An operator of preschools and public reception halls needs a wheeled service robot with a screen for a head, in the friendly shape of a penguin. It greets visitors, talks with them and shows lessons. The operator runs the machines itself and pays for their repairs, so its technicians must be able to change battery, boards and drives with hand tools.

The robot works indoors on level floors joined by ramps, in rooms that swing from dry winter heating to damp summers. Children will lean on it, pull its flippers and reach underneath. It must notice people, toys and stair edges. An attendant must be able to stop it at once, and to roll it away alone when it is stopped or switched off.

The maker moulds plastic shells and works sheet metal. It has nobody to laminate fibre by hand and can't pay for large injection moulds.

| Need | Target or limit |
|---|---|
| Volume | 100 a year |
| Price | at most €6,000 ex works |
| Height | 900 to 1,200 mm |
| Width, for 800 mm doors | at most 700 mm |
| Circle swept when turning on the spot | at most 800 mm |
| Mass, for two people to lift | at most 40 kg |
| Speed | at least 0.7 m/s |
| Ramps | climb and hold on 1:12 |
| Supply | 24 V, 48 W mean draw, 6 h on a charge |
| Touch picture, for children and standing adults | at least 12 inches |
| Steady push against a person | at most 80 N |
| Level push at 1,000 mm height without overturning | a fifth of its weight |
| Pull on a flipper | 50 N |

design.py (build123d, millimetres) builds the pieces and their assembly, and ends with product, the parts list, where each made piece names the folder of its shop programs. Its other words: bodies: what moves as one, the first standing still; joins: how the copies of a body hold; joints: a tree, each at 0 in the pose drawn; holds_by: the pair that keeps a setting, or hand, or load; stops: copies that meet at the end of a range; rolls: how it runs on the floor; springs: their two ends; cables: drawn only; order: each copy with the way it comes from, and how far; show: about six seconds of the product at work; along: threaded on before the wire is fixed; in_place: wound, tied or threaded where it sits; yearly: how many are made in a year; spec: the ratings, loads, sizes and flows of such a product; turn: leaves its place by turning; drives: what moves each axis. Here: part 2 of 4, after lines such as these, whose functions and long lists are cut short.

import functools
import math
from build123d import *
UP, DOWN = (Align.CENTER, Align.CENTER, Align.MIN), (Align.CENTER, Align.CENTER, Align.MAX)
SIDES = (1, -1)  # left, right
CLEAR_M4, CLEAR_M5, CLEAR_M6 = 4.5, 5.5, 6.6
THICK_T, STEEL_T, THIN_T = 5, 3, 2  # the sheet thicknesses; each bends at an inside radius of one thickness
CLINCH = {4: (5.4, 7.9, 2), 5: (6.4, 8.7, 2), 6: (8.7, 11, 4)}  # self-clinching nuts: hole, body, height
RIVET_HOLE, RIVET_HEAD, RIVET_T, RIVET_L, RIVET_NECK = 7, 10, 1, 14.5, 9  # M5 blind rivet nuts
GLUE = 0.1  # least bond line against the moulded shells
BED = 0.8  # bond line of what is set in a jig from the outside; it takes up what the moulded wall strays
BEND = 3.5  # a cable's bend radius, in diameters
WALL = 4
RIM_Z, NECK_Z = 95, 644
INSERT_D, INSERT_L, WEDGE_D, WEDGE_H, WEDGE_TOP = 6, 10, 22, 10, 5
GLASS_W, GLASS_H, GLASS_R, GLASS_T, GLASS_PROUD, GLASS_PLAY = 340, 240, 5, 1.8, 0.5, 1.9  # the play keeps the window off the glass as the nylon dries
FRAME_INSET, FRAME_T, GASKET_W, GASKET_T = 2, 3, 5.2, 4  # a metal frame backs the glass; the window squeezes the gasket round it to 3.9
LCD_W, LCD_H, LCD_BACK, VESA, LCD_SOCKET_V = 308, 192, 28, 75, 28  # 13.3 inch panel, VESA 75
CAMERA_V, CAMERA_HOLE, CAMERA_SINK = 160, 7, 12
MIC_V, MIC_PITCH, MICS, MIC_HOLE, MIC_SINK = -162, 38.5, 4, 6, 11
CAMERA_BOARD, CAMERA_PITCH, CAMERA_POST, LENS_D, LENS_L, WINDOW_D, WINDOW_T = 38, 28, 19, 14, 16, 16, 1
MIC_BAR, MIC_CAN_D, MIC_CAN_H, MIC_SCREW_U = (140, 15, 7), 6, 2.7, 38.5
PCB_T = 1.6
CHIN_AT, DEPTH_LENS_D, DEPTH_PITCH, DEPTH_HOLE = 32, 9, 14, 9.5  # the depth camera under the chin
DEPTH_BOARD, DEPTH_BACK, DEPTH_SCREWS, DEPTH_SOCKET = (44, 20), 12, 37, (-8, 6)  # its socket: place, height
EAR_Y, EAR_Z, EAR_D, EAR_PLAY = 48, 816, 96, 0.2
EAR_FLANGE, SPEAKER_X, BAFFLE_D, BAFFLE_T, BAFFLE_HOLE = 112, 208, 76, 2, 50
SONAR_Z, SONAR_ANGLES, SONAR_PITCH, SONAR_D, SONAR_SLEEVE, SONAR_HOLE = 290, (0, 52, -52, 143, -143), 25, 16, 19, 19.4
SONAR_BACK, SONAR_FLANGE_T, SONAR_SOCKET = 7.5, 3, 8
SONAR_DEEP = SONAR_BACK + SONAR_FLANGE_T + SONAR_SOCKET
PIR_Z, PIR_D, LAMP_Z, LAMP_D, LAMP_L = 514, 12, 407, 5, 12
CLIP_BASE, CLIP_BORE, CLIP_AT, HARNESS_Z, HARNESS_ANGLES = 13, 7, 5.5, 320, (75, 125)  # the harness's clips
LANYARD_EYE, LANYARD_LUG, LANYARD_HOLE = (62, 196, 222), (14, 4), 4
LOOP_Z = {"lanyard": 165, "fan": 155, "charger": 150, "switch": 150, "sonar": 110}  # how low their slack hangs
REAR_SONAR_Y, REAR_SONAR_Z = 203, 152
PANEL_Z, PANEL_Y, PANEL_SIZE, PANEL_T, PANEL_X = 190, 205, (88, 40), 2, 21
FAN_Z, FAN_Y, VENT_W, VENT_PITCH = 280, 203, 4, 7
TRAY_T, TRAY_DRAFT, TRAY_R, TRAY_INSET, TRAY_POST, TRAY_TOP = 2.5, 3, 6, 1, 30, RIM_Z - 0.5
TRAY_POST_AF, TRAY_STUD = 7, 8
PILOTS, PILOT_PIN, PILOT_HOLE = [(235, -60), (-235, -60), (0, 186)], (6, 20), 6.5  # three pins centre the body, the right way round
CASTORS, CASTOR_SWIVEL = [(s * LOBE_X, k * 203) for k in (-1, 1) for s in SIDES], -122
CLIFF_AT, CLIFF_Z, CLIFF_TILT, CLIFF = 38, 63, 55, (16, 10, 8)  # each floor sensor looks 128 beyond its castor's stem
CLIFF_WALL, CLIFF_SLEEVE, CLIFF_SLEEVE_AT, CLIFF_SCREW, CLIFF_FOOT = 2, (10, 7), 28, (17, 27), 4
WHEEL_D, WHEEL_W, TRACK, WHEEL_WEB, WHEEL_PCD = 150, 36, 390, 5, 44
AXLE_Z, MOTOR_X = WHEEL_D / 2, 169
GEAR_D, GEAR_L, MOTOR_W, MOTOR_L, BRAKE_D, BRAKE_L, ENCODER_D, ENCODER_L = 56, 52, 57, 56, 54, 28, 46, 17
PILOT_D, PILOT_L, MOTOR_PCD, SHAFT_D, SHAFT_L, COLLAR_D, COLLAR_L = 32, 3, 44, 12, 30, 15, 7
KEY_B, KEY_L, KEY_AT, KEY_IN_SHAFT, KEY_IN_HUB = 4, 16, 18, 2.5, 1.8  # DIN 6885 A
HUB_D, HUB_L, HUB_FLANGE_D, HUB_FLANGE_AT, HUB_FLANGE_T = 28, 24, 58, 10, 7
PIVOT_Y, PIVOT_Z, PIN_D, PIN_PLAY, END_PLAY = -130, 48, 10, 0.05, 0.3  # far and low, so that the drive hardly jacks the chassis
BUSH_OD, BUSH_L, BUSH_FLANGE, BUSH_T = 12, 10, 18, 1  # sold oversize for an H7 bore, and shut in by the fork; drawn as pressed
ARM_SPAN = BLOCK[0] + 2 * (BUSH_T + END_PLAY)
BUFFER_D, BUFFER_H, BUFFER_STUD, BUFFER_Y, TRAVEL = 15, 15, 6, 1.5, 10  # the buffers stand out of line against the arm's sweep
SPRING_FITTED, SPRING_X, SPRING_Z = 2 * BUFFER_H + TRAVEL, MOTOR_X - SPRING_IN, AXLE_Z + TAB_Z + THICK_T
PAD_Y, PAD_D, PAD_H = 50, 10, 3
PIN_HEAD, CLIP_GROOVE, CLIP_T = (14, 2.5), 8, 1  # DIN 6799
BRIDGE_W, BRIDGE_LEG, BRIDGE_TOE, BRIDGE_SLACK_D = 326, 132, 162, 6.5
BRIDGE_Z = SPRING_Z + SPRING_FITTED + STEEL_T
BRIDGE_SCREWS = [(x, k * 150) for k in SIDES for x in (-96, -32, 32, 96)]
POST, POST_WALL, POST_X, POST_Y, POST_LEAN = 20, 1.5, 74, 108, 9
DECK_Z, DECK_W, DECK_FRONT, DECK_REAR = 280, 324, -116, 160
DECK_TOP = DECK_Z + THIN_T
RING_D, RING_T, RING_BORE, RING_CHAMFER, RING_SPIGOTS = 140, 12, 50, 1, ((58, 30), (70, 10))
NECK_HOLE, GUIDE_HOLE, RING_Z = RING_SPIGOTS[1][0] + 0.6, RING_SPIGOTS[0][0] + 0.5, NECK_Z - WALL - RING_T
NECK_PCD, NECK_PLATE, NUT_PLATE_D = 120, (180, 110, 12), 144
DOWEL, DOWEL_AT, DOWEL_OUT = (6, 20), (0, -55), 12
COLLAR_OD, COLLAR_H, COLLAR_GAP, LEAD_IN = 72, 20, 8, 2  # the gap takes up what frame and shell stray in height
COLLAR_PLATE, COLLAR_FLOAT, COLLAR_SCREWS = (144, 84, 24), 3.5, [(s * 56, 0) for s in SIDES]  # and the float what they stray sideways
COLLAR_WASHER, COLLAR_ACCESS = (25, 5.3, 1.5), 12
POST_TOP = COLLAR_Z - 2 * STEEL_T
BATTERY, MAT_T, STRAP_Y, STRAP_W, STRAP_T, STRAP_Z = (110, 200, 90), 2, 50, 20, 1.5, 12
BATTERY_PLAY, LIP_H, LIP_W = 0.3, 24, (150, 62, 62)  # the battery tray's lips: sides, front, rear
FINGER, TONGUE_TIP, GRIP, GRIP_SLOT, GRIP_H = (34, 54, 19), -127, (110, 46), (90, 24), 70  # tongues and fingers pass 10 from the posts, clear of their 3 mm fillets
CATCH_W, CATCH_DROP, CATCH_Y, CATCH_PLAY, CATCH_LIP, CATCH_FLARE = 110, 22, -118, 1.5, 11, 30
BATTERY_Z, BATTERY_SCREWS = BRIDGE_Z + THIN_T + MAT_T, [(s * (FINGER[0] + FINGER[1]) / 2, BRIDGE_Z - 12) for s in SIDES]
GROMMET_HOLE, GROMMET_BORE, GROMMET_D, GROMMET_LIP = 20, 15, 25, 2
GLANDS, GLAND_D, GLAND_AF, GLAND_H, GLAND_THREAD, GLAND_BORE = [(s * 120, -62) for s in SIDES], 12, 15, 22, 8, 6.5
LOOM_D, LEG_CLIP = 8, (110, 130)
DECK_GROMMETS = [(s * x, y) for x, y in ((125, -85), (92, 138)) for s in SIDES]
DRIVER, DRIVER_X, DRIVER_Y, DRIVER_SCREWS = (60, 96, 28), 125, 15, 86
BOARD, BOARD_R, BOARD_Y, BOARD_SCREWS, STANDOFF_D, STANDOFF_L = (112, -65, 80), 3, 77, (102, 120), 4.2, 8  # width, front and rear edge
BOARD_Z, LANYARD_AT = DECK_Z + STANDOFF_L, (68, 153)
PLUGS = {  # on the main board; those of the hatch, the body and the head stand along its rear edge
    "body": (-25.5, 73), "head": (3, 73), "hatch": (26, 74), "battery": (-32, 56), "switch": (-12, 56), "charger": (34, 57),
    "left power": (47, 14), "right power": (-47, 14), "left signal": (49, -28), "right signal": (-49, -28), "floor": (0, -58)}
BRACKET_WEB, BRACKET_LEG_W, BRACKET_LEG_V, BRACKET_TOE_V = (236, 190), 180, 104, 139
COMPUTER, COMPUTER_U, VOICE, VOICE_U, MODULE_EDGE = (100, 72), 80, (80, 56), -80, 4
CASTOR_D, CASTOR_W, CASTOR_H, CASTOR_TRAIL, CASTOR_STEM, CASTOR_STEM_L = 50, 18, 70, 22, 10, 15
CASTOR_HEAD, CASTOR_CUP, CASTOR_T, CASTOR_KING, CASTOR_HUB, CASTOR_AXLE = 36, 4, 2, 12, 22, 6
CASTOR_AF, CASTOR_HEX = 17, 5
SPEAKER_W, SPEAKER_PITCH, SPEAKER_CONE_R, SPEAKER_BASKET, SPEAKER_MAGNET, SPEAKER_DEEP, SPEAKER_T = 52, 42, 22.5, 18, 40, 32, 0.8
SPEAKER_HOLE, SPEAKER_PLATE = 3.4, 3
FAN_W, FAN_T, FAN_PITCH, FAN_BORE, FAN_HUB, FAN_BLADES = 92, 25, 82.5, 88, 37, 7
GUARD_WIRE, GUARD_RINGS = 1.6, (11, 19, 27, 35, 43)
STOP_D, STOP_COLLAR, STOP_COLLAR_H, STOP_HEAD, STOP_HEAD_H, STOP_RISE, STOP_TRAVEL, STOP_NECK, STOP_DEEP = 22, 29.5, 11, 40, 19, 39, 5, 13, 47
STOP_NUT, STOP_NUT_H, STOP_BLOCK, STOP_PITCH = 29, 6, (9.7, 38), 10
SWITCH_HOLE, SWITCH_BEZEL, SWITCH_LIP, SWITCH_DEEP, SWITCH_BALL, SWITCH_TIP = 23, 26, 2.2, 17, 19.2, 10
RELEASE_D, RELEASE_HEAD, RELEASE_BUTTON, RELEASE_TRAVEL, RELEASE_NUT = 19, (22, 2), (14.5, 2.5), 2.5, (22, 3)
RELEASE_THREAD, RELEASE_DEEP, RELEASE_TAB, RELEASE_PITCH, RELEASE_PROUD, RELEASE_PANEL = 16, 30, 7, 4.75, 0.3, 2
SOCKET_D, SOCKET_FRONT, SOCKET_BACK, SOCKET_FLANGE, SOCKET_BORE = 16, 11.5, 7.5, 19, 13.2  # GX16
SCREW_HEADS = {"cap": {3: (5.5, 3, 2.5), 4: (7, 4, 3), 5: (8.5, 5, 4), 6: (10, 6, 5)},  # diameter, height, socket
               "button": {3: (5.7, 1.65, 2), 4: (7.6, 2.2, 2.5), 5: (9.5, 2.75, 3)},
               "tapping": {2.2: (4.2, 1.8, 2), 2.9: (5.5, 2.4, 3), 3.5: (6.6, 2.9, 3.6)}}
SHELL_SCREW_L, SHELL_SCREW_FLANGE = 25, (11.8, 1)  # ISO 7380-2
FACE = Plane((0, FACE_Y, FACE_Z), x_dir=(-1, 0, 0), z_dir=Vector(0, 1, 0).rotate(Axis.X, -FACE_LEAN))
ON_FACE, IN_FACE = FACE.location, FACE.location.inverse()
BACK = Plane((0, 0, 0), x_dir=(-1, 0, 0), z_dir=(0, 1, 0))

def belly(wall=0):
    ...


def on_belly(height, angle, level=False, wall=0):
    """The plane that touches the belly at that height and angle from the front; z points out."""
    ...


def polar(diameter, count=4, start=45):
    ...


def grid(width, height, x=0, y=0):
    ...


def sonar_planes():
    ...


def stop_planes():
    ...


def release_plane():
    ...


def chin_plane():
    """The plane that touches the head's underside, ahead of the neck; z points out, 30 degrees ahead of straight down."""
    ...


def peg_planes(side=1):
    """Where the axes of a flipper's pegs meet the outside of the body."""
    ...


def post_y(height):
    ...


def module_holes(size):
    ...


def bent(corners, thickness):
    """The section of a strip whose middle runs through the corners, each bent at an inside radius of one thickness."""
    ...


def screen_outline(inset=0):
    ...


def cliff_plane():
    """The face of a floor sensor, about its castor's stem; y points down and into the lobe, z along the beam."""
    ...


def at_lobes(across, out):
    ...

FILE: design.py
# Frame

def make_bridge():
    """A hat over the motors: it closes the chassis plate's opening, seats the springs and carries battery and posts. The cooling air leaves by its ends."""
    t, height = STEEL_T, BRIDGE_Z - RIM_Z
    half = [(BRIDGE_TOE, t / 2), (BRIDGE_LEG - t / 2, t / 2), (BRIDGE_LEG - t / 2, height - t / 2)]
    with BuildPart() as bridge:
        with BuildSketch(Plane.YZ):
            add(bent(half + [(-y, z) for y, z in reversed(half)], t))
        extrude(amount=BRIDGE_W / 2, both=True)
        with BuildSketch():
            with Locations(*GLANDS):
                Circle(GLAND_D / 2 + 0.2)
            with Locations(*BRIDGE_SCREWS):
                Circle(BRIDGE_SLACK_D / 2)
            with Locations((0, -BUFFER_Y)), GridLocations(2 * SPRING_X, 0, 2, 1):
                Circle(CLINCH[4][0] / 2)
        extrude(amount=height, mode=Mode.SUBTRACT)
        with Locations(BACK), Locations(*[(x, z - RIM_Z) for x, z in BATTERY_SCREWS]):  # for the battery tray behind and its catch in front
            Hole(CLINCH[5][0] / 2)
    return bridge.part


def post_length():
    return (POST_TOP - BRIDGE_Z) / math.cos(math.radians(POST_LEAN))


def make_post():
    with BuildPart() as post:
        with BuildSketch(Plane.XY.offset(-POST)):
            RectangleRounded(POST, POST, 2 * POST_WALL)
            RectangleRounded(POST - 2 * POST_WALL, POST - 2 * POST_WALL, POST_WALL, mode=Mode.SUBTRACT)
        extrude(amount=post_length() + 2 * POST)
        mitre = Vector(0, 0, 1).rotate(Axis.X, -POST_LEAN)
        split(bisect_by=Plane((0, 0, 0), z_dir=mitre))
        split(bisect_by=Plane((0, 0, post_length()), z_dir=mitre), keep=Keep.BOTTOM)
    return post.part


def driver_screws():
    return [(s * DRIVER_X, DRIVER_Y + k * DRIVER_SCREWS / 2) for s in SIDES for k in SIDES]


def deck_blank():
    lean = math.radians(POST_LEAN)
    with BuildSketch() as blank:
        with Locations((0, (DECK_FRONT + DECK_REAR) / 2)):
            RectangleRounded(DECK_W, DECK_REAR - DECK_FRONT, 50)
        with Locations(*grid(2 * POST_X, 2 * post_y(DECK_Z + THIN_T / 2))):
            RectangleRounded(POST + 0.4, POST / math.cos(lean) + THIN_T * math.tan(lean) + 0.4, 2.5, mode=Mode.SUBTRACT)
        with Locations(*DECK_GROMMETS):
            Circle(GROMMET_HOLE / 2, mode=Mode.SUBTRACT)
        with Locations(LANYARD_AT):
            Circle(LANYARD_HOLE / 2, mode=Mode.SUBTRACT)
        with Locations((0, -42)):  # lets the cooling air up
            RectangleRounded(96, 100, 15, mode=Mode.SUBTRACT)
    return blank.sketch


def make_deck():
    with BuildPart() as deck:
        with BuildSketch():
            add(deck_blank())
            with Locations(*driver_screws()):
                Circle(CLINCH[4][0] / 2, mode=Mode.SUBTRACT)
            with Locations(*grid(*BOARD_SCREWS, 0, BOARD_Y)):
                Circle(STANDOFF_D / 2, mode=Mode.SUBTRACT)
        extrude(amount=THIN_T)
    return deck.part


def neck_plate_blank():
    with BuildSketch() as blank:
        RectangleRounded(*NECK_PLATE)
        Circle(GUIDE_HOLE / 2 + COLLAR_FLOAT + 1, mode=Mode.SUBTRACT)
        with Locations(*grid(2 * POST_X, 2 * post_y(POST_TOP))):  # vents of the welded posts
            Circle(2.5, mode=Mode.SUBTRACT)
    return blank.sketch


def make_neck_plate():
    with BuildPart() as plate:
        extrude(neck_plate_blank(), STEEL_T)
        with Locations(*COLLAR_SCREWS):
            Hole(CLINCH[5][0] / 2)
    return plate.part


def make_collar_plate():
    """The collar's foot. It floats on the neck plate until the body is seated, and is then screwed fast where the neck has led it."""
    with BuildPart() as plate:
        with BuildSketch():
            RectangleRounded(*COLLAR_PLATE)
            Circle(GUIDE_HOLE / 2 + 1, mode=Mode.SUBTRACT)
            with Locations(*COLLAR_SCREWS):
                Circle(2.5 + COLLAR_FLOAT, mode=Mode.SUBTRACT)
        extrude(amount=STEEL_T)
    return plate.part


def make_neck_collar():
    """It holds the neck ring's spigot sideways, and lets it rise and sink as the body swells and dries."""
    with BuildPart() as collar:
        Cylinder(COLLAR_OD / 2, COLLAR_H, align=UP)
        Hole(GUIDE_HOLE / 2)
        chamfer(collar.edges().group_by(Axis.Z)[-1].sort_by(SortBy.RADIUS)[0], LEAD_IN)
    return collar.part


def make_neck_ring():
    """Head and body are clamped between it and the nut plate, whose bore clears its upper spigot. The lower one stands in the frame's collar."""
    (low_d, low_h), (top_d, top_h) = RING_SPIGOTS
    with BuildPart() as ring:
        Cylinder(low_d / 2, low_h, align=DOWN)
        chamfer(ring.edges().sort_by(Axis.Z)[0], LEAD_IN)
        Cylinder(RING_D / 2, RING_T, align=UP)
        with Locations((0, 0, RING_T)):
            Cylinder(top_d / 2, top_h, align=UP)
        Hole(RING_BORE / 2)
        chamfer(ring.edges().filter_by(GeomType.CIRCLE).filter_by(lambda e: e.radius > RING_D / 2 - 1 or e.radius < RING_BORE / 2 + 1 or e.arc_center.Z > RING_T + 1), RING_CHAMFER)
        with Locations(*polar(NECK_PCD)):
            Hole(CLEAR_M6 / 2)
        with Locations(DOWEL_AT):
            Hole(DOWEL[0] / 2)
        with Locations(*COLLAR_SCREWS):
            Hole(COLLAR_ACCESS / 2)
    return ring.part


def nut_plate_blank():
    with BuildSketch() as blank:
        Circle(NUT_PLATE_D / 2)
        Circle(NECK_HOLE / 2, mode=Mode.SUBTRACT)
        with Locations(DOWEL_AT):
            Circle(CLEAR_M6 / 2, mode=Mode.SUBTRACT)
        with Locations(*COLLAR_SCREWS):
            Circle(COLLAR_ACCESS / 2, mode=Mode.SUBTRACT)
    return blank.sketch


def make_neck_nut_plate():
    with BuildPart() as plate:
        extrude(nut_plate_blank(), STEEL_T)
        with Locations(*polar(NECK_PCD)):
            Hole(CLINCH[6][0] / 2)
    return plate.part


def battery_room():
    """Half the width and the length between the tray's lips; the straps run down inside them."""
    return BATTERY[0] / 2 + STRAP_T + BATTERY_PLAY, BATTERY[1] / 2 + BATTERY_PLAY


def battery_floor():
    """The tray's floor up to its bends, with the tongues in front and the fingers behind."""
    x, y = (size - THIN_T for size in battery_room())
    (inner, outer, _), tip, lip, leg = FINGER, TONGUE_TIP, LIP_W[0] / 2 + 5, BRIDGE_LEG - THIN_T
    half = [(inner, -y), (inner, tip), (outer - 6, tip), (outer, tip + 10), (outer, -lip - 10), (x, -lip), (x, lip), (outer, lip + 10), (outer, leg), (inner, leg), (inner, y)]
    with BuildSketch() as floor:
        Polygon(*half, *[(-a, b) for a, b in reversed(half)], align=None)
    return floor.sketch


def battery_grip():
    """The handle, from the end of its bend."""
    with BuildSketch() as grip:
        Rectangle(LIP_W[2], GRIP[1] / 2, align=(Align.CENTER, Align.MIN))
        with Locations((0, GRIP[1] / 2 + 2)):
            RectangleRounded(GRIP[0], GRIP[1] - 4, 8)
            SlotOverall(*GRIP_SLOT, mode=Mode.SUBTRACT)
    return grip.sketch


def make_battery_tray():
    """The pack is strapped into it on the bench. It slides in through the hatch, and two screws hold its fingers to the bridge."""
    t, (x, y) = THIN_T, (size + THIN_T / 2 for size in battery_room())
    with BuildPart() as tray:
        extrude(battery_floor(), t, dir=(0, 0, 1))
        with BuildSketch(Plane.XZ):
            add(bent([(-x, LIP_H), (-x, t / 2), (x, t / 2), (x, LIP_H)], t))
        extrude(amount=LIP_W[0] / 2, both=True)
        for corners, width in (([(0, t / 2), (-y, t / 2), (-y, LIP_H)], LIP_W[1]), ([(0, t / 2), (y, t / 2), (y, GRIP_H - t / 2), (y + 2 * t, GRIP_H - t / 2)], LIP_W[2])):
            with BuildSketch(Plane.YZ):
                add(bent(corners, t))
            extrude(amount=width / 2, both=True)
        with BuildSketch(Plane.XY.offset(GRIP_H - t)), Locations((0, y + 1.5 * t)):
            add(battery_grip())
        extrude(amount=t)
        for start in (FINGER[0], -FINGER[1]):
            with BuildSketch(Plane.YZ.offset(start)):
                add(bent([(y, t / 2), (BRIDGE_LEG + t / 2, t / 2), (BRIDGE_LEG + t / 2, -FINGER[2])], t))
            extrude(amount=FINGER[1] - FINGER[0])
        with BuildSketch(Plane.YZ), Locations((0, STRAP_Z)), GridLocations(2 * STRAP_Y, 0, 2, 1):
            SlotOverall(STRAP_W + 5, 4)
        extrude(amount=x + t, both=True, mode=Mode.SUBTRACT)
        with Locations(BACK.offset(BRIDGE_LEG + t)), Locations(*[(a, z - BRIDGE_Z) for a, z in BATTERY_SCREWS]):
            Hole(BRIDGE_SLACK_D / 2, t)
    return tray.part


def catch_corners():
    """y and z of the middle of the catch's strip: foot, shoulder, and the root and tip of its lip; z = 0 is the bridge's top."""
    y, z, flare = -BRIDGE_LEG - THIN_T / 2, 1.5 * THIN_T + CATCH_PLAY, math.radians(CATCH_FLARE)
    return [(y, -CATCH_DROP), (y, z), (CATCH_Y, z), (CATCH_Y + CATCH_LIP * math.cos(flare), z + CATCH_LIP * math.sin(flare))]


def make_battery_catch():
    """An angle on the bridge's front leg, screwed on after coating. Its flared lip leads the tray's tongues under it."""
    with BuildPart() as catch:
        with BuildSketch(Plane.YZ):
            add(bent(catch_corners(), THIN_T))
        extrude(amount=CATCH_W / 2, both=True)
        with Locations(BACK.offset(-BRIDGE_LEG)), Locations(*[(x, z - BRIDGE_Z) for x, z in BATTERY_SCREWS]):
            Hole(CLEAR_M5 / 2, THIN_T)
    return catch.part


def make_battery_mat():
    with BuildPart() as mat:
        with BuildSketch():
            RectangleRounded(BATTERY[0] - 8, BATTERY[1] - 8, 5)
        extrude(amount=MAT_T)
    return mat.part


def bracket_web():
    """The plate behind the display, in the face's coordinates."""
    with BuildSketch() as web:
        RectangleRounded(*BRACKET_WEB, 6)
        with Locations((0, LCD_SOCKET_V)):
            RectangleRounded(46, 22, 6, mode=Mode.SUBTRACT)
        with GridLocations(VESA, VESA, 2, 2):
            Circle(2.75, mode=Mode.SUBTRACT)
    return web.sketch


def make_head_bracket():
    """A hat behind the window, which the display is screwed against. A jig holds it from the face's outside while its feet are bonded."""
    t, foot, web = THIN_T, WALL + BED + THIN_T / 2, LCD_BACK + THIN_T / 2
    with BuildPart() as bracket:
        with BuildSketch(Plane.XY.offset(LCD_BACK)):
            add(bracket_web())
        extrude(amount=t)
        with BuildSketch(Plane.YZ):
            for k in SIDES:
                add(bent([(k * BRACKET_TOE_V, foot), (k * BRACKET_LEG_V, foot), (k * BRACKET_LEG_V, web), (k * BRACKET_WEB[1] / 2, web)], t))
        extrude(amount=BRACKET_LEG_W / 2, both=True)
        with Locations((0, 0, LCD_BACK + t)), Locations(*MODULE_HOLES):
            Hole(STANDOFF_D / 2)
    return bracket.part


def make_adhesive_bed():
    """Under each foot of the bracket, from its toe to the window's edge."""
    with BuildPart() as bed:
        Box(BRACKET_LEG_W, BRACKET_TOE_V - GLASS_H / 2 - GLASS_PLAY, BED, align=(Align.CENTER, Align.MAX, Align.MIN))
    return bed.part


def make_main_board():
    """Fuses, stop relay with its precharge, brake output and release, converters with their low-battery cut-out, and the motion controller."""
    with BuildPart() as board:
        with BuildSketch():
            with Locations((0, (BOARD[1] + BOARD[2]) / 2)):
                RectangleRounded(BOARD[0], BOARD[2] - BOARD[1], BOARD_R)
            with GridLocations(*BOARD_SCREWS, 2, 2):
                Circle(1.6, mode=Mode.SUBTRACT)
        extrude(amount=PCB_T)
    return board.part


# Bought units

def screw(kind, size, length):
    diameter, height, socket = SCREW_HEADS[kind][size]
    with BuildPart() as body:
        Cylinder(diameter / 2, height, align=UP)
        if kind == "cap":
            chamfer(body.edges().sort_by(Axis.Z)[-1], height / 10)
        else:
            fillet(body.edges().sort_by(Axis.Z)[-1], height * (0.8 if kind == "button" else 0.45))
        Cylinder(size / 2, length, align=DOWN)
        chamfer(body.edges().sort_by(Axis.Z)[0], size * (0.35 if kind == "tapping" else 0.12))
        with BuildSketch(Plane.XY.offset(height)):
            if kind == "tapping":
                Rectangle(socket, socket / 4)
                Rectangle(socket / 4, socket)
            else:
                RegularPolygon(socket / 2, 6, major_radius=False)
        extrude(amount=-0.55 * height, mode=Mode.SUBTRACT)
    return body.part


def tube(outside, bore, height):
    with BuildPart() as ring:
        Cylinder(outside / 2, height, align=UP)
        Hole(bore / 2)
    return ring.part


def clinch_nut(thread):
    shank, body, height = CLINCH[thread]
    with BuildPart() as nut:
        Cylinder(body / 2, height, align=UP)
        Cylinder(shank / 2, 0.9, align=DOWN)
        Hole(thread / 2)
    return nut.part


def make_rivet_nut():
    """The collar that folds up behind the wall is left out"""
    with BuildPart() as nut:
        Cylinder(RIVET_HEAD / 2, RIVET_T, align=UP)
        Cylinder(RIVET_HOLE / 2, RIVET_L, align=DOWN)
        chamfer(nut.edges().sort_by(Axis.Z)[0], 0.4)
        Hole(2.5)
        with Locations((0, 0, RIVET_T)):
            Hole(2.8, RIVET_T + RIVET_NECK)
    return nut.part


def make_insert():
    with BuildPart() as insert:
        Cylinder(INSERT_D / 2, INSERT_L, align=DOWN)
        Hole(2.5)
    return insert.part


def make_pilot_pin():
    """Its head squeezes the plate into a groove under it, which is left out"""
    diameter, length = PILOT_PIN
    with BuildPart() as pin:
        Cylinder(PILOT_HOLE / 2 + 1, 0.6, align=DOWN)
        Cylinder(PILOT_HOLE / 2, STEEL_T, align=UP)
        Cylinder(diameter / 2, length - 5, align=UP)
        with Locations((0, 0, length - 5)):
            Cone(diameter / 2, 1.5, 5, align=UP)
    return pin.part


def make_dowel():
    with BuildPart() as pin:
        Cylinder(DOWEL[0] / 2, DOWEL[1], align=UP)
        chamfer(pin.edges().filter_by(GeomType.CIRCLE), 0.6)
    return pin.part


def make_shell_screw():
    with BuildPart() as body:
        add(screw("button", 5, SHELL_SCREW_L))
        Cylinder(SHELL_SCREW_FLANGE[0] / 2, SHELL_SCREW_FLANGE[1], align=UP)
    return body.part


def make_circlip():
    with BuildPart() as clip:
        with BuildSketch():
            Circle(CLIP_GROOVE)
            Circle(CLIP_GROOVE / 2, mode=Mode.SUBTRACT)
            Rectangle(CLIP_GROOVE, 0.86 * CLIP_GROOVE, align=(Align.MIN, Align.CENTER), mode=Mode.SUBTRACT)
        extrude(amount=CLIP_T)
    return clip.part


def make_bush():
    with BuildPart() as bush:
        Cylinder(BUSH_OD / 2, BUSH_L - BUSH_T, align=DOWN)
        chamfer(bush.edges().sort_by(Axis.Z)[0], 0.5)
        Cylinder(BUSH_FLANGE / 2, BUSH_T, align=UP)
        Hole(PIN_D / 2)
    return bush.part


def make_key():
    with BuildPart() as key:
        with BuildSketch():
            SlotOverall(KEY_L, KEY_B)
        extrude(amount=KEY_B)
        chamfer(key.edges().group_by(Axis.Z)[0] + key.edges().group_by(Axis.Z)[-1], 0.2)
    return key.part


def make_tray_post():
    with BuildPart() as post:
        Cylinder(0.59 * TRAY_POST_AF, TRAY_POST, align=UP)
        chamfer(post.edges().filter_by(GeomType.CIRCLE), 0.08 * TRAY_POST_AF)
        with BuildSketch():
            RegularPolygon(TRAY_POST_AF / 2, 6, major_radius=False, rotation=30)
        extrude(amount=TRAY_POST, mode=Mode.INTERSECT)
        with Locations((0, 0, TRAY_POST)):
            Hole(2, TRAY_STUD)
        Cylinder(1.55, 1, align=DOWN)  # undercut
        with Locations((0, 0, -1)):
            Cylinder(2, TRAY_STUD - 1, align=DOWN)
        chamfer(post.edges().group_by(Axis.Z)[0], 0.4)
    return post.part


def make_buffer_stud():
    with BuildPart() as stud:
        Cylinder(BUFFER_D / 2 - 0.3, 1.5, align=UP)
        Cylinder(2, BUFFER_STUD, align=DOWN)
    return stud.part


def make_buffer_rubber():
    with BuildPart() as rubber:
        with Locations((0, 0, BUFFER_H)):
            Cylinder(BUFFER_D / 2, BUFFER_H - 1.5, align=DOWN)
        fillet(rubber.edges().sort_by(Axis.Z)[-1], 2)
    return rubber.part


def make_droop_pad():
    with BuildPart() as pad:
        Cone(PAD_D / 2 - 0.8, PAD_D / 2, PAD_H, align=DOWN)
    return pad.part


def make_grommet():
    with BuildPart() as ring:
        with Locations((0, 0, GROMMET_LIP / 2), (0, 0, -THIN_T - GROMMET_LIP / 2)):
            Cylinder(GROMMET_D / 2, GROMMET_LIP)
        fillet(ring.edges().filter_by(GeomType.CIRCLE), 0.4 * GROMMET_LIP)
        Cylinder(GROMMET_HOLE / 2, THIN_T, align=DOWN)
        Hole(GROMMET_BORE / 2)
    return ring.part


def hexagon_nut(across, bore, height):
    with BuildPart() as nut:
        with BuildSketch():
            RegularPolygon(across / 2, 6, major_radius=False)
            Circle(bore / 2, mode=Mode.SUBTRACT)
        extrude(amount=height)
    return nut.part


def make_gland():
    with BuildPart() as gland:
        with Locations((0, 0, GLAND_H)):
            Cylinder(GLAND_AF / 2 + 0.9, 0.75 * GLAND_H, align=DOWN)
            fillet(gland.edges().sort_by(Axis.Z)[-1], 2.5)
            Cylinder(GLAND_D / 2, GLAND_H + GLAND_THREAD, align=DOWN)
        add(hexagon_nut(GLAND_AF, GLAND_BORE, 3.5))
        Hole(GLAND_BORE / 2)
    return gland.part


def make_harness_clip():
    """Its base lies on z = 0, and the leads run along x."""
    with BuildPart() as clip:
        Box(CLIP_BASE, CLIP_BASE, 1.5, align=UP)
        with BuildSketch(Plane.YZ), Locations((0, CLIP_AT)):
            Circle(CLIP_BORE / 2 + 1.2)
            Circle(CLIP_BORE / 2, mode=Mode.SUBTRACT)
            Rectangle(1.5, CLIP_BORE, align=(Align.CENTER, Align.MIN), mode=Mode.SUBTRACT)
        extrude(amount=3, both=True)
    return clip.part


def make_floor_sensor():
    """Its window lies on z = 0."""
    with BuildPart() as sensor:
        Box(*CLIFF, align=DOWN)
        with GridLocations(CLIFF[0] / 2.5, 0, 2, 1):
            Hole(2, 0.5)
    return sensor.part


def make_castor_head():
    with BuildPart() as head:
        Cylinder(CASTOR_HEAD / 2, CASTOR_CUP, align=DOWN)
        fillet(head.edges().sort_by(Axis.Z)[-1], CASTOR_CUP / 2)
        Cylinder(CASTOR_KING / 2, CASTOR_CUP + CASTOR_T + 2.4, align=DOWN)
        with Locations((0, 0, -CASTOR_CUP - CASTOR_T - 0.4)):
            Cylinder(CASTOR_KING / 2 + 2.5, 2, align=DOWN)  # the king pin's riveted end
        with BuildSketch():
            RegularPolygon(CASTOR_AF / 2, 6, major_radius=False)
        extrude(amount=CASTOR_HEX)
        Cylinder(CASTOR_STEM / 2, CASTOR_HEX + CASTOR_STEM_L, align=UP)
        chamfer(head.edges().sort_by(Axis.Z)[-1], 1)
    return head.part


def make_castor_fork():
    top, axle = -CASTOR_CUP - 0.2, CASTOR_D / 2 - CASTOR_H
    with BuildPart() as fork:
        with BuildSketch(Plane.XY.offset(top)):
            Circle(CASTOR_HEAD / 2)
            Rectangle(CASTOR_HEAD * 0.7, CASTOR_HUB + 2 * CASTOR_T)
        extrude(amount=-CASTOR_T)
        for s in SIDES:
            with BuildSketch(Plane.XZ.offset(s * (CASTOR_HUB + CASTOR_T) / 2)):
                with Locations((0, top - CASTOR_T / 2)):
                    Rectangle(CASTOR_HEAD * 0.7, CASTOR_T)
                with Locations((CASTOR_TRAIL, axle)):
                    Circle(CASTOR_AXLE * 1.3)
                make_hull()
            extrude(amount=CASTOR_T / 2, both=True)
        with Locations(Location((CASTOR_TRAIL, 0, axle), (90, 0, 0))):
            Cylinder(CASTOR_AXLE * 0.85, CASTOR_HUB + 2 * CASTOR_T + CASTOR_AXLE * 0.8)
            Cylinder(CASTOR_AXLE * 0.85, CASTOR_HUB, mode=Mode.SUBTRACT)
            Cylinder(CASTOR_AXLE / 2, CASTOR_HUB)
        Cylinder(CASTOR_KING / 2 + 0.1, 2 * (CASTOR_CUP + CASTOR_T + 0.2), mode=Mode.SUBTRACT)
    return fork.part


def make_castor_wheel():
    with BuildPart() as wheel:
        with Locations(Location((CASTOR_TRAIL, 0, CASTOR_D / 2 - CASTOR_H), (90, 0, 0))):
            Cylinder(CASTOR_D / 2, CASTOR_W)
            fillet(wheel.edges().filter_by(GeomType.CIRCLE), CASTOR_W * 0.2)
            Cylinder(CASTOR_D * 0.37, CASTOR_W, mode=Mode.SUBTRACT)
            Cylinder(CASTOR_D * 0.37, CASTOR_W / 2)
            Cylinder(CASTOR_AXLE * 1.15, CASTOR_HUB - 0.4)
            Cylinder(CASTOR_AXLE / 2 + 0.1, CASTOR_HUB, mode=Mode.SUBTRACT)
    return wheel.part


def make_gearmotor_case():
    """The gearbox's face lies on z = 0; motor, brake and encoder follow below."""
    with BuildPart() as case:
        Cylinder(GEAR_D / 2, GEAR_L, align=DOWN)
        chamfer(case.edges().filter_by(GeomType.CIRCLE), 0.5)
        Cylinder(PILOT_D / 2, PILOT_L, align=UP)
        with BuildSketch(Plane.XY.offset(-GEAR_L)) as stator:
            Rectangle(MOTOR_W, MOTOR_W)
            chamfer(stator.vertices(), 7)
        extrude(amount=-MOTOR_L)
        with Locations((0, 0, -GEAR_L - MOTOR_L)):
            Cylinder(BRAKE_D / 2, BRAKE_L, align=DOWN)
            Cylinder(ENCODER_D / 2, BRAKE_L + ENCODER_L, align=DOWN)
        with Locations((0, MOTOR_W / 2, 12 - GEAR_L - MOTOR_L)):
            Box(14, 8, 14)  # socket for the plug of its cable
        with Locations(*polar(MOTOR_PCD)):
            Hole(2.5, 10)
        Cylinder(COLLAR_D / 2 + 0.05, 40, mode=Mode.SUBTRACT)
    return case.part


def make_gearmotor_shaft():
    with BuildPart() as shaft:
        with Locations((0, 0, COLLAR_L)):
            Cylinder(COLLAR_D / 2, COLLAR_L + 19.9, align=DOWN)
        Cylinder(SHAFT_D / 2, SHAFT_L, align=UP)
        chamfer(shaft.edges().sort_by(Axis.Z)[-1], 0.5)
        with BuildSketch(Plane((SHAFT_D / 2 - KEY_IN_SHAFT, 0, KEY_AT), x_dir=(0, 0, 1), z_dir=(1, 0, 0))):
            SlotOverall(KEY_L, KEY_B)
        extrude(amount=KEY_B, mode=Mode.SUBTRACT)
        with Locations((0, 0, SHAFT_L)):
            Hole(2.5, 13)
    return shaft.part


def make_wheel_rim():
    """The web seats on z = 0."""
    r, middle = WHEEL_D / 2 - 14, TRACK / 2 - MOTOR_X - COLLAR_L - HUB_FLANGE_AT - HUB_FLANGE_T
    with BuildPart() as rim:
        with BuildSketch(Plane.XY.offset(middle)):
            Circle(r)
            Circle(r - 4, mode=Mode.SUBTRACT)
        extrude(amount=WHEEL_W / 2 - 1, both=True)
        with BuildSketch():
            Circle(r - 2)  # a closed web, as a child's finger reaches it under the tray
            Circle(HUB_D / 2 + 0.05, mode=Mode.SUBTRACT)
            with Locations(*polar(WHEEL_PCD)):
                Circle(CLEAR_M5 / 2, mode=Mode.SUBTRACT)
        extrude(amount=WHEEL_WEB)
    return rim.part


def make_tyre():
    with BuildPart() as tyre:
        Cylinder(WHEEL_D / 2, WHEEL_W)
        fillet(tyre.edges().filter_by(GeomType.CIRCLE), 8)
        Hole(WHEEL_D / 2 - 14)
    return tyre.part


def make_battery():
    with BuildPart() as pack:
        Box(*BATTERY, align=UP)
        fillet(pack.edges(), 4)
    return pack.part


def make_battery_strap():
    """Over the pack, out through a slot in each lip and back up; z = 0 is the tray's underside."""
    t, x, top = STRAP_T, BATTERY[0] / 2, BATTERY_Z - BRIDGE_Z + BATTERY[2]
    lip, low = battery_room()[0] + THIN_T, STRAP_Z + 2
    half = [(x, top), (x, low - t), (lip + t, low - t), (lip + t, LIP_H + 15), (lip, LIP_H + 15), (lip, low), (x + t, low), (x + t, top + t)]
    with BuildPart() as strap:
        with BuildSketch(Plane.XZ):
            Polygon(*half, *[(-a, z) for a, z in reversed(half)], align=None)
        extrude(amount=STRAP_W / 2, both=True)
    return strap.part


def make_motor_driver():
    width, length, height = DRIVER
    with BuildPart() as driver:
        Box(width, length, 2, align=UP)
        Box(width, length - 22, height, align=UP)
        with Locations((0, 0, height)), GridLocations(7, 0, 7, 1):
            Box(4, length, 7, align=DOWN, mode=Mode.SUBTRACT)  # fins
        with Locations((0, 0, 9)), GridLocations(36, 0, 2, 1):
            Box(20, length - 6, 9, align=UP)  # plug-in terminals
        with GridLocations(0, DRIVER_SCREWS, 1, 2):
            Hole(CLEAR_M4 / 2)
    return driver.part


def module(size):
    """A bought board with its processor and sockets."""
    with BuildPart() as board:
        with BuildSketch():
            RectangleRounded(*size, 3)
            with Locations(*module_holes(size)):
                Circle(1.6, mode=Mode.SUBTRACT)
        extrude(amount=PCB_T)
        Box(0.35 * size[0], 0.4 * size[1], 11, align=UP)
        with GridLocations(5, 0, 5, 1), Locations((0, 0, 4)):
            Box(3, size[1], 8, align=UP, mode=Mode.SUBTRACT)
        with GridLocations(20, size[1] - 10, 3, 2):
            Box(14, 6, 8, align=UP)
    return board.part


def make_display():
    """Cover glass, frame and panel as one unit; z = 0 is the face."""
    with BuildPart() as display:
        with BuildSketch(Plane.XY.offset(-GLASS_PROUD)):
            add(screen_outline())
        extrude(amount=GLASS_T)
        with BuildSketch(Plane.XY.offset(GLASS_T - GLASS_PROUD)):
            add(screen_outline(FRAME_INSET))
        extrude(amount=FRAME_T)
        Box(LCD_W, LCD_H, LCD_BACK, align=UP)
        with Locations((0, 0, LCD_BACK)):
            with Locations((0, LCD_SOCKET_V)):
                Box(36, 10, 5, align=UP)  # socket
            with GridLocations(VESA, VESA, 2, 2):
                Hole(2, 8)
    return display.part


def make_camera():
    """The board's front lies on z = 0, the lens points down."""
    with BuildPart() as camera:
        with BuildSketch():
            RectangleRounded(CAMERA_BOARD, CAMERA_BOARD, 2)
            with GridLocations(CAMERA_PITCH, CAMERA_PITCH, 2, 2):
                Circle(1.2, mode=Mode.SUBTRACT)
        extrude(amount=PCB_T)
        Box(17, 17, 6, align=DOWN)
        Cylinder(LENS_D / 2, LENS_L, align=DOWN)
        Box(12, 6, 6, align=UP)
    return camera.part


def make_depth_camera():
    """Lens and illuminator on their board; z = 0 is the shell's outside."""
    with BuildPart() as camera:
        with BuildSketch(Plane.XY.offset(-DEPTH_BACK)):
            RectangleRounded(*DEPTH_BOARD, 2)
            with GridLocations(DEPTH_SCREWS, 0, 2, 1):
                Circle(1.2, mode=Mode.SUBTRACT)
        extrude(amount=-PCB_T)
        with Locations((DEPTH_SOCKET[0], 0, -DEPTH_BACK)):
            Box(10, 6, DEPTH_SOCKET[1], align=DOWN)
        with Locations((0, 0, -DEPTH_BACK)), GridLocations(DEPTH_PITCH, 0, 2, 1):
            Cylinder(DEPTH_LENS_D / 2, DEPTH_BACK - 0.2, align=UP)
        chamfer(camera.edges().group_by(Axis.Z)[-1], 0.5)
    return camera.part


def make_microphone_strip():
    with BuildPart() as strip:
        with BuildSketch():
            RectangleRounded(MIC_BAR[0] - 4, MIC_BAR[1] - 2, 2)
            with GridLocations(2 * MIC_SCREW_U, 0, 2, 1):
                Circle(1.2, mode=Mode.SUBTRACT)
        extrude(amount=PCB_T)
        with GridLocations(MIC_PITCH, 0, MICS, 1):
            Cylinder(MIC_CAN_D / 2, MIC_CAN_H, align=DOWN)
        Box(16, 5, 6, align=UP)
    return strip.part


def make_sonar():
    """Two sealed transducers on their board; z = 0 is the shell's outside."""
    with BuildPart() as sonar:
        with Locations((0, 0, -SONAR_BACK - SONAR_FLANGE_T)):
            Box(45, 20, PCB_T, align=DOWN)
            Box(12, 6, SONAR_SOCKET, align=DOWN)
            with GridLocations(SONAR_PITCH, 0, 2, 1):
                Cylinder(SONAR_D / 2, SONAR_BACK + SONAR_FLANGE_T - 0.5, align=UP)
        chamfer(sonar.edges().group_by(Axis.Z)[-1], 0.3)
    return sonar.part


def make_visitor_sensor():
    with BuildPart() as sensor:
        Cylinder(PIR_D / 2, 20, align=DOWN)
        fillet(sensor.edges().sort_by(Axis.Z)[-1], 1)
        with Locations((0, 0, -WALL - 2 * GLUE)):
            Cylinder(PIR_D / 2 + 2, 2, align=DOWN)
    return sensor.part

def make_status_lamp():
    with BuildPart() as lamp:
        Cylinder(LAMP_D / 2, LAMP_L, align=DOWN)
        fillet(lamp.edges().sort_by(Axis.Z)[-1], 1)
        with Locations((0, 0, -WALL - GLUE)):
            Cylinder(LAMP_D / 2 + 4, 1.5, align=DOWN)
    return lamp.part


def make_speaker_frame():
    a, low, t = SPEAKER_CONE_R, -SPEAKER_BASKET, SPEAKER_T
    with BuildPart() as frame:
        with BuildSketch(Plane.XZ):
            Polygon((0, low), (a - 0.5, low), (a + 0.9, 0), (a + 0.9, t), (a, t), (a - 1.4, low + t), (0, low + t), align=None)
        revolve(axis=Axis.Z)
        with Locations((0, 0, low / 2)), PolarLocations(a, 4):
            Box(12, 20, 9, mode=Mode.SUBTRACT)
        with BuildSketch():
            Circle(SPEAKER_W / 2)
            with GridLocations(SPEAKER_PITCH, SPEAKER_PITCH, 2, 2):
                Circle(SPEAKER_HOLE)
            make_hull()
            Circle(a, mode=Mode.SUBTRACT)
            with GridLocations(SPEAKER_PITCH, SPEAKER_PITCH, 2, 2):
                Circle(SPEAKER_HOLE / 2, mode=Mode.SUBTRACT)
        extrude(amount=t)
        with Locations((0, 0, low), (0, 0, SPEAKER_PLATE - SPEAKER_DEEP)):
            Cylinder(SPEAKER_MAGNET / 2 - 1, SPEAKER_PLATE, align=DOWN)
        with Locations((0, 0, low)):
            Cylinder(SPEAKER_MAGNET / 4 - 2, SPEAKER_DEEP + low, align=DOWN)  # the pole
    return frame.part


def make_speaker_magnet():
    with BuildPart() as magnet:
        with BuildSketch(Plane.XY.offset(SPEAKER_PLATE - SPEAKER_DEEP)):
            Circle(SPEAKER_MAGNET / 2)
            Circle(SPEAKER_MAGNET / 4, mode=Mode.SUBTRACT)
        extrude(amount=SPEAKER_DEEP - SPEAKER_BASKET - 2 * SPEAKER_PLATE)
        chamfer(magnet.edges().filter_by(GeomType.CIRCLE), 0.5)
    return magnet.part


def make_speaker_terminals():
    with BuildPart() as terminals:
        with Locations((0, -SPEAKER_MAGNET / 2 - 0.5, -SPEAKER_BASKET)):
            Box(10, 2.8, 1, align=DOWN)
            with Locations((0, -0.65, -1)), GridLocations(6, 0, 2, 1):
                Box(2.4, 4.1, 0.5, align=DOWN)
    return terminals.part


def make_speaker_cone():
    a, low = SPEAKER_CONE_R, 2.5 - SPEAKER_BASKET
    with BuildPart() as cone:
        with BuildSketch(Plane.XZ):
            with BuildLine():
                for z in (SPEAKER_T, SPEAKER_T + 0.4):
                    Line((a + 2, z), (a - 0.5, z))
                    ThreePointArc((a - 0.5, z), (a - 2.5, z + 1.5), (a - 4.5, z))
                    Line((a - 4.5, z), (8, low + z))
                    TangentArc((0, low + z + 3), (8, low + z), tangent=(1, 0))
                Line((a + 2, SPEAKER_T), (a + 2, SPEAKER_T + 0.4))
                Line((0, low + SPEAKER_T + 3), (0, low + SPEAKER_T + 3.4))
            make_face()
        revolve(axis=Axis.Z)
    return cone.part


def make_fan_frame():
    with BuildPart() as frame:
        with BuildSketch(Plane.XY, Plane.XY.offset(FAN_T - 4)):
            RectangleRounded(FAN_W, FAN_W, 4)
        extrude(amount=4)
        Cylinder(FAN_W / 2 - 0.2, FAN_T, align=UP)
        with GridLocations(FAN_PITCH, FAN_PITCH, 2, 2):  # closed corners, for long screws
            Cylinder(3.8, FAN_T, align=UP)
        Hole(FAN_BORE / 2)
        with BuildSketch():
            Circle(FAN_HUB / 2)
            Rectangle(FAN_BORE + 1, 4)
            Rectangle(4, FAN_BORE + 1)
        extrude(amount=3)
        with GridLocations(FAN_PITCH, FAN_PITCH, 2, 2):
            Hole(2.15)
    return frame.part


def make_fan_rotor():
    low, high, tip = 3.4, FAN_T - 0.5, FAN_BORE / 2 - 1.2
    with BuildPart() as blade:
        for radius, pitch in ((FAN_HUB / 2 - 3, 55), (tip + 2, 32)):
            with BuildSketch(Plane((radius, 0, (low + high) / 2), Vector(0, 1, 0).rotate(Axis.X, pitch), (1, 0, 0))):
                Rectangle((high - low - 4) / math.sin(math.radians(pitch)), 1.4)
        loft()
        Cylinder(tip, FAN_T, align=UP, mode=Mode.INTERSECT)
    with BuildPart() as rotor:
        with Locations((0, 0, low)):
            Cylinder(FAN_HUB / 2, high - low, align=UP)
        with PolarLocations(0, FAN_BLADES):
            add(blade.part)
    return rotor.part


def make_fan_guard():
    with BuildPart() as guard:
        with BuildSketch():
            for angle in (45, -45):
                Rectangle(FAN_PITCH * math.sqrt(2), GUARD_WIRE, rotation=angle)
            with GridLocations(FAN_PITCH, FAN_PITCH, 2, 2):
                Circle(2.15 + GUARD_WIRE)
                Circle(2.15, mode=Mode.SUBTRACT)
        extrude(amount=GUARD_WIRE)
        with Locations((0, 0, 1.25 * GUARD_WIRE)):
            for radius in GUARD_RINGS:
                Torus(radius, GUARD_WIRE / 2)
    return guard.part


def make_stop_body():
    with BuildPart() as body:
        Cylinder(STOP_COLLAR / 2, STOP_COLLAR_H, align=UP)
        fillet(body.edges().group_by(Axis.Z)[-1], 1.2)
        Cylinder(STOP_D / 2, STOP_NECK, align=DOWN)
        with Locations((0, 0, STOP_COLLAR_H)):
            Hole(0.41 * STOP_D + 0.15, STOP_TRAVEL + 1)
    return body.part


def make_stop_head():
    with BuildPart() as head:
        with Locations((0, 0, STOP_RISE)):
            Cylinder(STOP_HEAD / 2, STOP_HEAD_H, align=DOWN)
        fillet(head.edges().group_by(Axis.Z)[-1], STOP_HEAD_H / 2)
        with Locations((0, 0, STOP_COLLAR_H - 0.8)):
            Cylinder(0.41 * STOP_D, STOP_RISE - STOP_COLLAR_H - 2, align=UP)
    return head.part


def make_stop_nut():
    with BuildPart() as nut:
        with BuildSketch(Plane.XY.offset(-PANEL_T)):
            Circle(STOP_NUT / 2)
            Circle(STOP_D / 2, mode=Mode.SUBTRACT)
            with PolarLocations(STOP_NUT / 2, 12):
                Circle(0.05 * STOP_NUT, mode=Mode.SUBTRACT)
        extrude(amount=-STOP_NUT_H)
    return nut.part


def make_stop_contacts():
    width, length = STOP_BLOCK
    with BuildPart() as contacts:
        with Locations((0, 0, -STOP_NECK)):
            Box(STOP_COLLAR, STOP_COLLAR, 6, align=DOWN)
        fillet(contacts.edges().filter_by(Axis.Z), 2)
        with Locations((0, 0, -STOP_DEEP)), GridLocations(STOP_PITCH, 0, 2, 1):
            Box(width, length, STOP_DEEP - STOP_NECK - 6, align=UP)
            with Locations((0, 0, 8)), GridLocations(0, length, 1, 2):
                Box(4.5, 12, 4.5, mode=Mode.SUBTRACT)  # the wires go in here
            with GridLocations(0, length - 10, 1, 2):
                Cylinder(3.25, 1, align=UP, mode=Mode.SUBTRACT)  # terminal screws
    return contacts.part


def make_release_body():
    with BuildPart() as body:
        Cylinder(RELEASE_HEAD[0] / 2, RELEASE_HEAD[1], align=UP)
        chamfer(body.edges().sort_by(Axis.Z)[-1], 0.8)
        Cylinder(RELEASE_D / 2, RELEASE_THREAD, align=DOWN)
        Cylinder(RELEASE_D / 2 - 1, RELEASE_DEEP, align=DOWN)
        with Locations((0, 0, -RELEASE_DEEP)), GridLocations(RELEASE_PITCH, 0, 3, 1):
            Box(0.5, 2.8, RELEASE_TAB, align=DOWN)
        with Locations((0, 0, 2 - RELEASE_DEEP - RELEASE_TAB)):
            Cylinder(0.6, RELEASE_D, rotation=(0, 90, 0), mode=Mode.SUBTRACT)
        with Locations((0, 0, RELEASE_HEAD[1])):
            Hole(RELEASE_BUTTON[0] / 2 + 0.1, RELEASE_BUTTON[1] + RELEASE_TRAVEL + 0.1)
    return body.part


def make_release_button():
    with BuildPart() as button:
        with Locations((0, 0, RELEASE_HEAD[1] - RELEASE_BUTTON[1])):
            Cylinder(RELEASE_BUTTON[0] / 2, RELEASE_BUTTON[1] + RELEASE_PROUD, align=UP)
        fillet(button.edges().sort_by(Axis.Z)[-1], 0.25)
    return button.part


def make_release_nut():
    with BuildPart() as nut:
        with BuildSketch(Plane.XY.offset(-RELEASE_PANEL)):
            RegularPolygon(RELEASE_NUT[0] / 2, 6, major_radius=False)
            Circle(RELEASE_D / 2 + 0.04, mode=Mode.SUBTRACT)
        extrude(amount=-RELEASE_NUT[1])
    return nut.part


def make_switch_body():
    r = SWITCH_HOLE / 2 - 0.15
    with BuildPart() as body:
        Cylinder(SWITCH_BEZEL / 2, SWITCH_LIP, align=UP)
        fillet(body.edges().group_by(Axis.Z)[-1], SWITCH_LIP / 2)
        Cylinder(r, SWITCH_DEEP, align=DOWN)
        with BuildSketch(Plane.XZ):  # sprung wings
            Polygon((-r, -PANEL_T), (-r - 0.9, -PANEL_T - 0.4), (0.2 - r, 1 - SWITCH_DEEP), (r - 0.2, 1 - SWITCH_DEEP), (r + 0.9, -PANEL_T - 0.4), (r, -PANEL_T), align=None)
        extrude(amount=2.5, both=True)
        Sphere(SWITCH_BALL / 2 + 0.2, mode=Mode.SUBTRACT)
        with Locations((0, 0, -SWITCH_DEEP)), GridLocations(0, 7, 1, 2):
            Box(6.3, 0.8, 8, align=DOWN)
    return body.part


def make_switch_rocker():
    r = SWITCH_BALL / 2
    with BuildPart() as rocker:
        with Locations(Rot(SWITCH_TIP, 0, 0)):
            Sphere(r)
            with Locations((0, 0, -r / 2)):
                Box(2 * r, 2 * r, r, align=DOWN, mode=Mode.SUBTRACT)
            for side, align in ((1, Align.MIN), (-1, Align.MAX)):
                with Locations(Location((0, 0, SWITCH_LIP - 0.2), (side * SWITCH_TIP, 0, 0))):
                    Box(3 * r, 3 * r, 2 * r, align=(Align.CENTER, align, Align.MIN), mode=Mode.SUBTRACT)
    return rocker.part


def make_charge_socket():
    """The panel's back lies on z = 0."""
    with BuildPart() as socket:
        Cylinder(SOCKET_D / 2, SOCKET_FRONT, align=UP)
        Cylinder(SOCKET_D / 2, SOCKET_BACK, align=DOWN)
        Cylinder(SOCKET_FLANGE / 2, 2.5, align=DOWN)
        with Locations((0, 0, 1)):
            Cylinder(SOCKET_BORE / 2, SOCKET_FRONT, align=UP, mode=Mode.SUBTRACT)
        with Locations((0, 0, SOCKET_FRONT - 2)), PolarLocations(3.8, 3):
            Cylinder(1, SOCKET_FRONT + SOCKET_BACK + 2.5, align=DOWN)
    return socket.part


def make_socket_nut():
    with BuildPart() as nut:
        with BuildSketch(Plane.XY.offset(PANEL_T)):
            RegularPolygon(9, 6, major_radius=False)
            Circle(SOCKET_D / 2, mode=Mode.SUBTRACT)
        extrude(amount=2)
    return nut.part


# Where the pieces stand

def wedge_place(peg):
    point = min((hit[0] for hit in belly(WALL).find_intersection_points(Axis(peg.origin, peg.z_dir))), key=lambda p: (p - peg.origin).length)
    return Plane(point, -peg.x_dir, -peg.z_dir).offset(BED).location


def clip_place(angle):
    return on_belly(HARNESS_Z, angle, wall=WALL).location * FLIP * Pos(0, 0, 2 * GLUE)


FLIP = Rot(180, 0, 0)
AXLES = [Plane((s * MOTOR_X, 0, AXLE_Z), x_dir=(0, s, 0), z_dir=(s, 0, 0)).location for s in SIDES]  # z along the shaft, y up
BLOCKS = [Pos(s * (MOTOR_X - ARM_SPAN / 2), PIVOT_Y, PIVOT_Z) for s in SIDES]
CASTOR_PLACES = [Pos(x, y, CASTOR_H) * Rot(0, 0, CASTOR_SWIVEL) for x, y in CASTORS]
LOBES = [Pos(x, y) * Rot(0, 0, 0 if y > 0 else 180) for x, y in CASTORS]
CLIFFS = [place * cliff_plane().location for place in LOBES]
POSTS = [Pos(s * POST_X, k * POST_Y, BRIDGE_Z) * Rot(0, 0, 90 - 90 * k) * Rot(POST_LEAN, 0, 0) for s in SIDES for k in SIDES]
EARS = [Plane((s * (SPEAKER_X - SPEAKER_T), EAR_Y, EAR_Z), x_dir=(0, s, 0), z_dir=(s, 0, 0)).location for s in SIDES]
PANEL = Plane((0, PANEL_Y, PANEL_Z), BACK.x_dir, BACK.z_dir).location
SWITCH, SOCKET = PANEL * Pos(PANEL_X, 0), PANEL * Pos(-PANEL_X, 0, -PANEL_T)
FAN = Plane((0, FAN_Y, FAN_Z), x_dir=(1, 0, 0), z_dir=(0, -1, 0)).location
STOPS = [plane.location for plane in stop_planes()]  # back, front
RELEASE, CHIN = release_plane().location, chin_plane().location
SONARS = [plane.location for plane in sonar_planes()]
REAR_SONAR = Plane((0, REAR_SONAR_Y, REAR_SONAR_Z), BACK.x_dir, BACK.z_dir).location
PEGS = [plane for s in SIDES for plane in peg_planes(s)]
WEDGES = [wedge_place(peg) for peg in PEGS]
WALL_CLIPS = {s: [clip_place(s * angle) for angle in HARNESS_ANGLES] for s in SIDES}
LEG_CLIPS = [Plane((math.copysign(LEG_CLIP[0], x), math.copysign(BRIDGE_LEG, y), LEG_CLIP[1]), (0, 0, 1), (0, y, 0)).location for x, y in CASTORS]
PIR, LAMP = on_belly(PIR_Z, 0).location, on_belly(LAMP_Z, 0).location
CAMERA = ON_FACE * Pos(0, CAMERA_V, WALL + GLUE + CAMERA_POST)
MICROPHONES = ON_FACE * Pos(0, MIC_V, WALL + GLUE + MIC_BAR[2])
MODULES = ON_FACE * Pos(0, 0, LCD_BACK + STANDOFF_L)
COMPUTER_AT, VOICE_AT = (MODULES * Pos(u, 0) * Rot(0, 0, 90) for u in (COMPUTER_U, VOICE_U))
MODULE_HOLES = [(u + y, x) for size, u in ((COMPUTER, COMPUTER_U), (VOICE, VOICE_U)) for x, y in module_holes(size)]
WHEEL_SEAT = COLLAR_L + HUB_FLANGE_AT + HUB_FLANGE_T
OUT_OF_FACE = -FACE.z_dir
POLES = ((1, "red"), (-1, "black"))


def copies(name, count, first=1):
    return [f"{name}-{k}" for k in range(first, first + count)]


def share(name, each, k):
    """The copies of a piece that belong to the k-th of several like units."""
    return copies(name, each, (k - 1) * each + 1)


def at(place, x=0, y=0, z=0):
    return list((place * Pos(x, y, z)).position)


def along(place, x=0, y=0, z=1):
    return list((place * Pos(x, y, z)).position - place.position)


def put(names, way, travel=40):
    return {"put": [names] if isinstance(names, str) else names, "from": list(way), "travel": travel}


def thread(male, d, start, end, x=0, y=0, pitch=None):
    return {"male": male, "d": d, "pitch": pitch or {3: 0.5, 4: 0.7, 5: 0.8, 6: 1, 10: 1.5}[d], "from": [x, y, start], "to": [x, y, end]}


def cable(d, finish, *corners, first="base"):
    """A cable along straight runs, with its corners rounded; it starts on the body named first."""
    points = [Vector(*corner) for corner in corners]
    ways = [(b - a).normalized() for a, b in zip(points, points[1:])]
    through = [[first, list(points[0]), list(ways[0])]]
    for corner, before, after in zip(points[1:], ways, ways[1:]):
        reach = BEND * d * math.tan(math.radians(before.get_angle(after) / 2))
        through += [["base", list(corner - before * reach), list(before)], ["base", list(corner + after * reach), list(after)]]
    return {"d": d, "finish": finish + " rubber", "through": through + [["base", list(points[-1]), list(ways[-1])]]}


def plug(name, height, aside=0):
    """The last two corners of a cable that drops from that height onto a plug of the main board."""
    x, y = PLUGS[name]
    return [(x + aside, BOARD_Y + y, z) for z in (height, BOARD_Z + PCB_T)]


def socket_on(place, column, row, height):
    """The same for a socket of the computer or the voice board."""
    size = COMPUTER if place is COMPUTER_AT else VOICE
    return [at(place, 20 * column, row * (size[1] / 2 - 5), z) for z in (height, 8)]


def harness_lead(start, s, lane, aside, d=2.5, colour="grey"):
    """A lead of the body's harness: along that side's clips, then to the one plug at the hatch."""
    clips = [at(place, s * x, 1.7 * math.cos(2.1 * lane), CLIP_AT + 1.7 * math.sin(2.1 * lane)) for place in WALL_CLIPS[s] for x in (-10, 10)]
    return cable(d, colour, *start, *clips, (s * 110, 150, 340 + 3 * lane), *plug("body", 340 + 3 * lane, aside))


def floor_lead(k, pole, colour):
    """One of a floor sensor's three wires: 5 V, signal (pole 0) or ground."""
    (x, y), clip = at_lobes(0, CLIFF_SLEEVE_AT)[k], LEG_CLIPS[k]
    s, (over_x, over_y) = math.copysign(1, x), DECK_GROMMETS[k]
    rise = (CLIFF_AT - CLIFF_SLEEVE_AT) / math.sin(math.radians(CLIFF_TILT))
    way = [(x, y, 110), at(clip, 110 - LEG_CLIP[1], 0, CLIP_AT), at(clip, 50, 0, CLIP_AT), (over_x + s * 5, over_y, 245), (over_x + s * 5, over_y, 322),
           (s * 95, BOARD_Y + PLUGS["floor"][1], 322)]
    return cable(1, colour, *[at(CLIFFS[k], pole, 0, -z) for z in (CLIFF[2], rise)], *[[one + 0.7 * pole for one in corner] for corner in way],
                 *plug("floor", 322 + pole, -6.25 * pole or 2.5 * k - 3.75))


def side_cables(k, s, side):
    (low_x, low_y), (x, y), top = GLANDS[k], DECK_GROMMETS[k], DECK_TOP + 18
    outer, inner, front, rear = s * (DRIVER_X + 18), s * (DRIVER_X - 18), DRIVER_Y - 41, DRIVER_Y + 41
    outlet = at(AXLES[k], 0, MOTOR_W / 2 + 4, 12 - GEAR_L - MOTOR_L)
    return [
        cable(6, "black", outlet, (outlet[0], 0, 129), (outlet[0], low_y, 129), (low_x, low_y, 129), (low_x, low_y, 195), (x, y, 245), (x, y, 335),
              (outer, front, 335), (outer, front, top), first=f"{side} arm"),
        cable(5, "red", (outer, rear, top), (outer, rear, 330), (s * 100, 122, 330), *plug(f"{side} power", 330)),
        cable(4, "grey", (inner, rear, top), (inner, rear, 316), *plug(f"{side} signal", 316)),
        harness_lead([at(SONARS[k + 1], z=z) for z in (-SONAR_DEEP, -40)], s, 0, 3 * s),
        cable(2.5, "grey", *[at(SONARS[k + 3], z=z) for z in (-SONAR_DEEP, -35)], (s * 105, 148, 334), *plug("body", 334, 9 * s)),
        *[cable(1.5, colour, *[at(EARS[k], 3 * pole, 0.5 - SPEAKER_CONE_R, z) for z in (-SPEAKER_BASKET - 1.5, -60)],
                *socket_on(VOICE_AT, s + 0.1 * pole, 1, 70 + 2 * pole)) for pole, colour in POLES]]


def supply_wires(pole, colour):
    """One of the two leads of battery, main switch, charge socket, fan, brake release and each contact of the back stop button; those to the hatch hang in loops."""
    step, y, aside = 1.6 * pole, DECK_REAR + 8, 3.75 + 1.25 * pole
    fan_x, (switch_z, charger_z, fan_z) = PLUGS["hatch"][0] + aside, (LOOP_Z[name] - step for name in ("switch", "charger", "fan"))
    tab, pin = at(SWITCH, 0, 3.5 * pole, -SWITCH_DEEP - 8), at(SOCKET, -1.9, 3.3 * pole, -SOCKET_BACK - 4.5)
    return [
        cable(3, colour, (step - 45, BATTERY[1] / 2, 243), (step - 45, y - 2, 243), (step - 52, y - 2, 362), *plug("battery", 362, 2.5 * pole)),
        cable(3, "red", tab, (tab[0], y - step, tab[2]), (tab[0], y - step, switch_z), (-62 - step, y, switch_z), (-62 - step, y, 372 - step),
              *plug("switch", 372 - step, -3.6 * pole)),
        cable(2, colour, pin, (pin[0], y - step, pin[2]), (pin[0], y - step, charger_z), (58 + step, y, charger_z), (58 + step, y, 328 + step),
              *plug("charger", 328 + step, -2 * pole)),
        cable(1.5, colour, *[at(FAN, -fan_x, -40, z) for z in (FAN_T, FAN_Y - y + 5)], (-fan_x, y - 5, fan_z), (fan_x, y - 5, fan_z), (fan_x, y - 5, 324),
              *plug("hatch", 324, aside)),
        cable(1.5, "blue", *[at(RELEASE, RELEASE_PITCH * (1 + pole) / 2, 0, -RELEASE_DEEP - RELEASE_TAB - z) for z in (0, 12)], *plug("body", 400, 11.5 - pole)),
        *[cable(1.5, "yellow", *[at(STOPS[0], s * STOP_PITCH / 2, 14 * pole, z) for z in (3 - STOP_DEEP, -15 - STOP_DEEP)], (-20 - 2 * s + pole, 70, 470),
                *plug("body", 390, pole - 2 * s)) for s in SIDES]]


def drive_steps(k, s, side):
    out, back = (s, 0, 0), (-s, 0, 0)
    bushes = share("Pivot bush", 2, k)
    return [
        {"group": f"{side} block", "steps": [{"put": [f"Pivot block-{k}"]}, put(bushes[0], (1, 0, 0)), put(bushes[1], (-1, 0, 0))]},
        {"group": f"{side} motor", "steps": [{"put": [f"Gearmotor case-{k}", f"Gearmotor shaft-{k}"]}, put(f"Shaft key-{k}", (0, s, 0))]},
        {"group": f"{side} drive", "steps": [
            {"put": [f"{side.title()} swing arm-1"]}, put(f"@{side} block", (0, 0, 1)), put(f"Pivot pin-{k}", out, 90), put(f"Pin clip-{k}", (0, 0, 1)),
            put([f"Buffer stud-{k}", f"Buffer-{k}"], (0, 0, 1)), put(f"@{side} motor", back, 60), put(share("Motor screw", 4, k), out),
            put(f"Wheel hub-{k}", out), put(f"Hub washer-{k}", out), put(f"Hub screw-{k}", out),
            put([f"Wheel rim-{k}", f"Tyre-{k}"], out, 60), put(share("Wheel screw", 4, k), out)]},
        {"put": [f"@{side} drive"], "path": [[0, -22, 0], [0, 0, -120]]}, put(share("Block screw", 4, k), (0, 0, -1))]
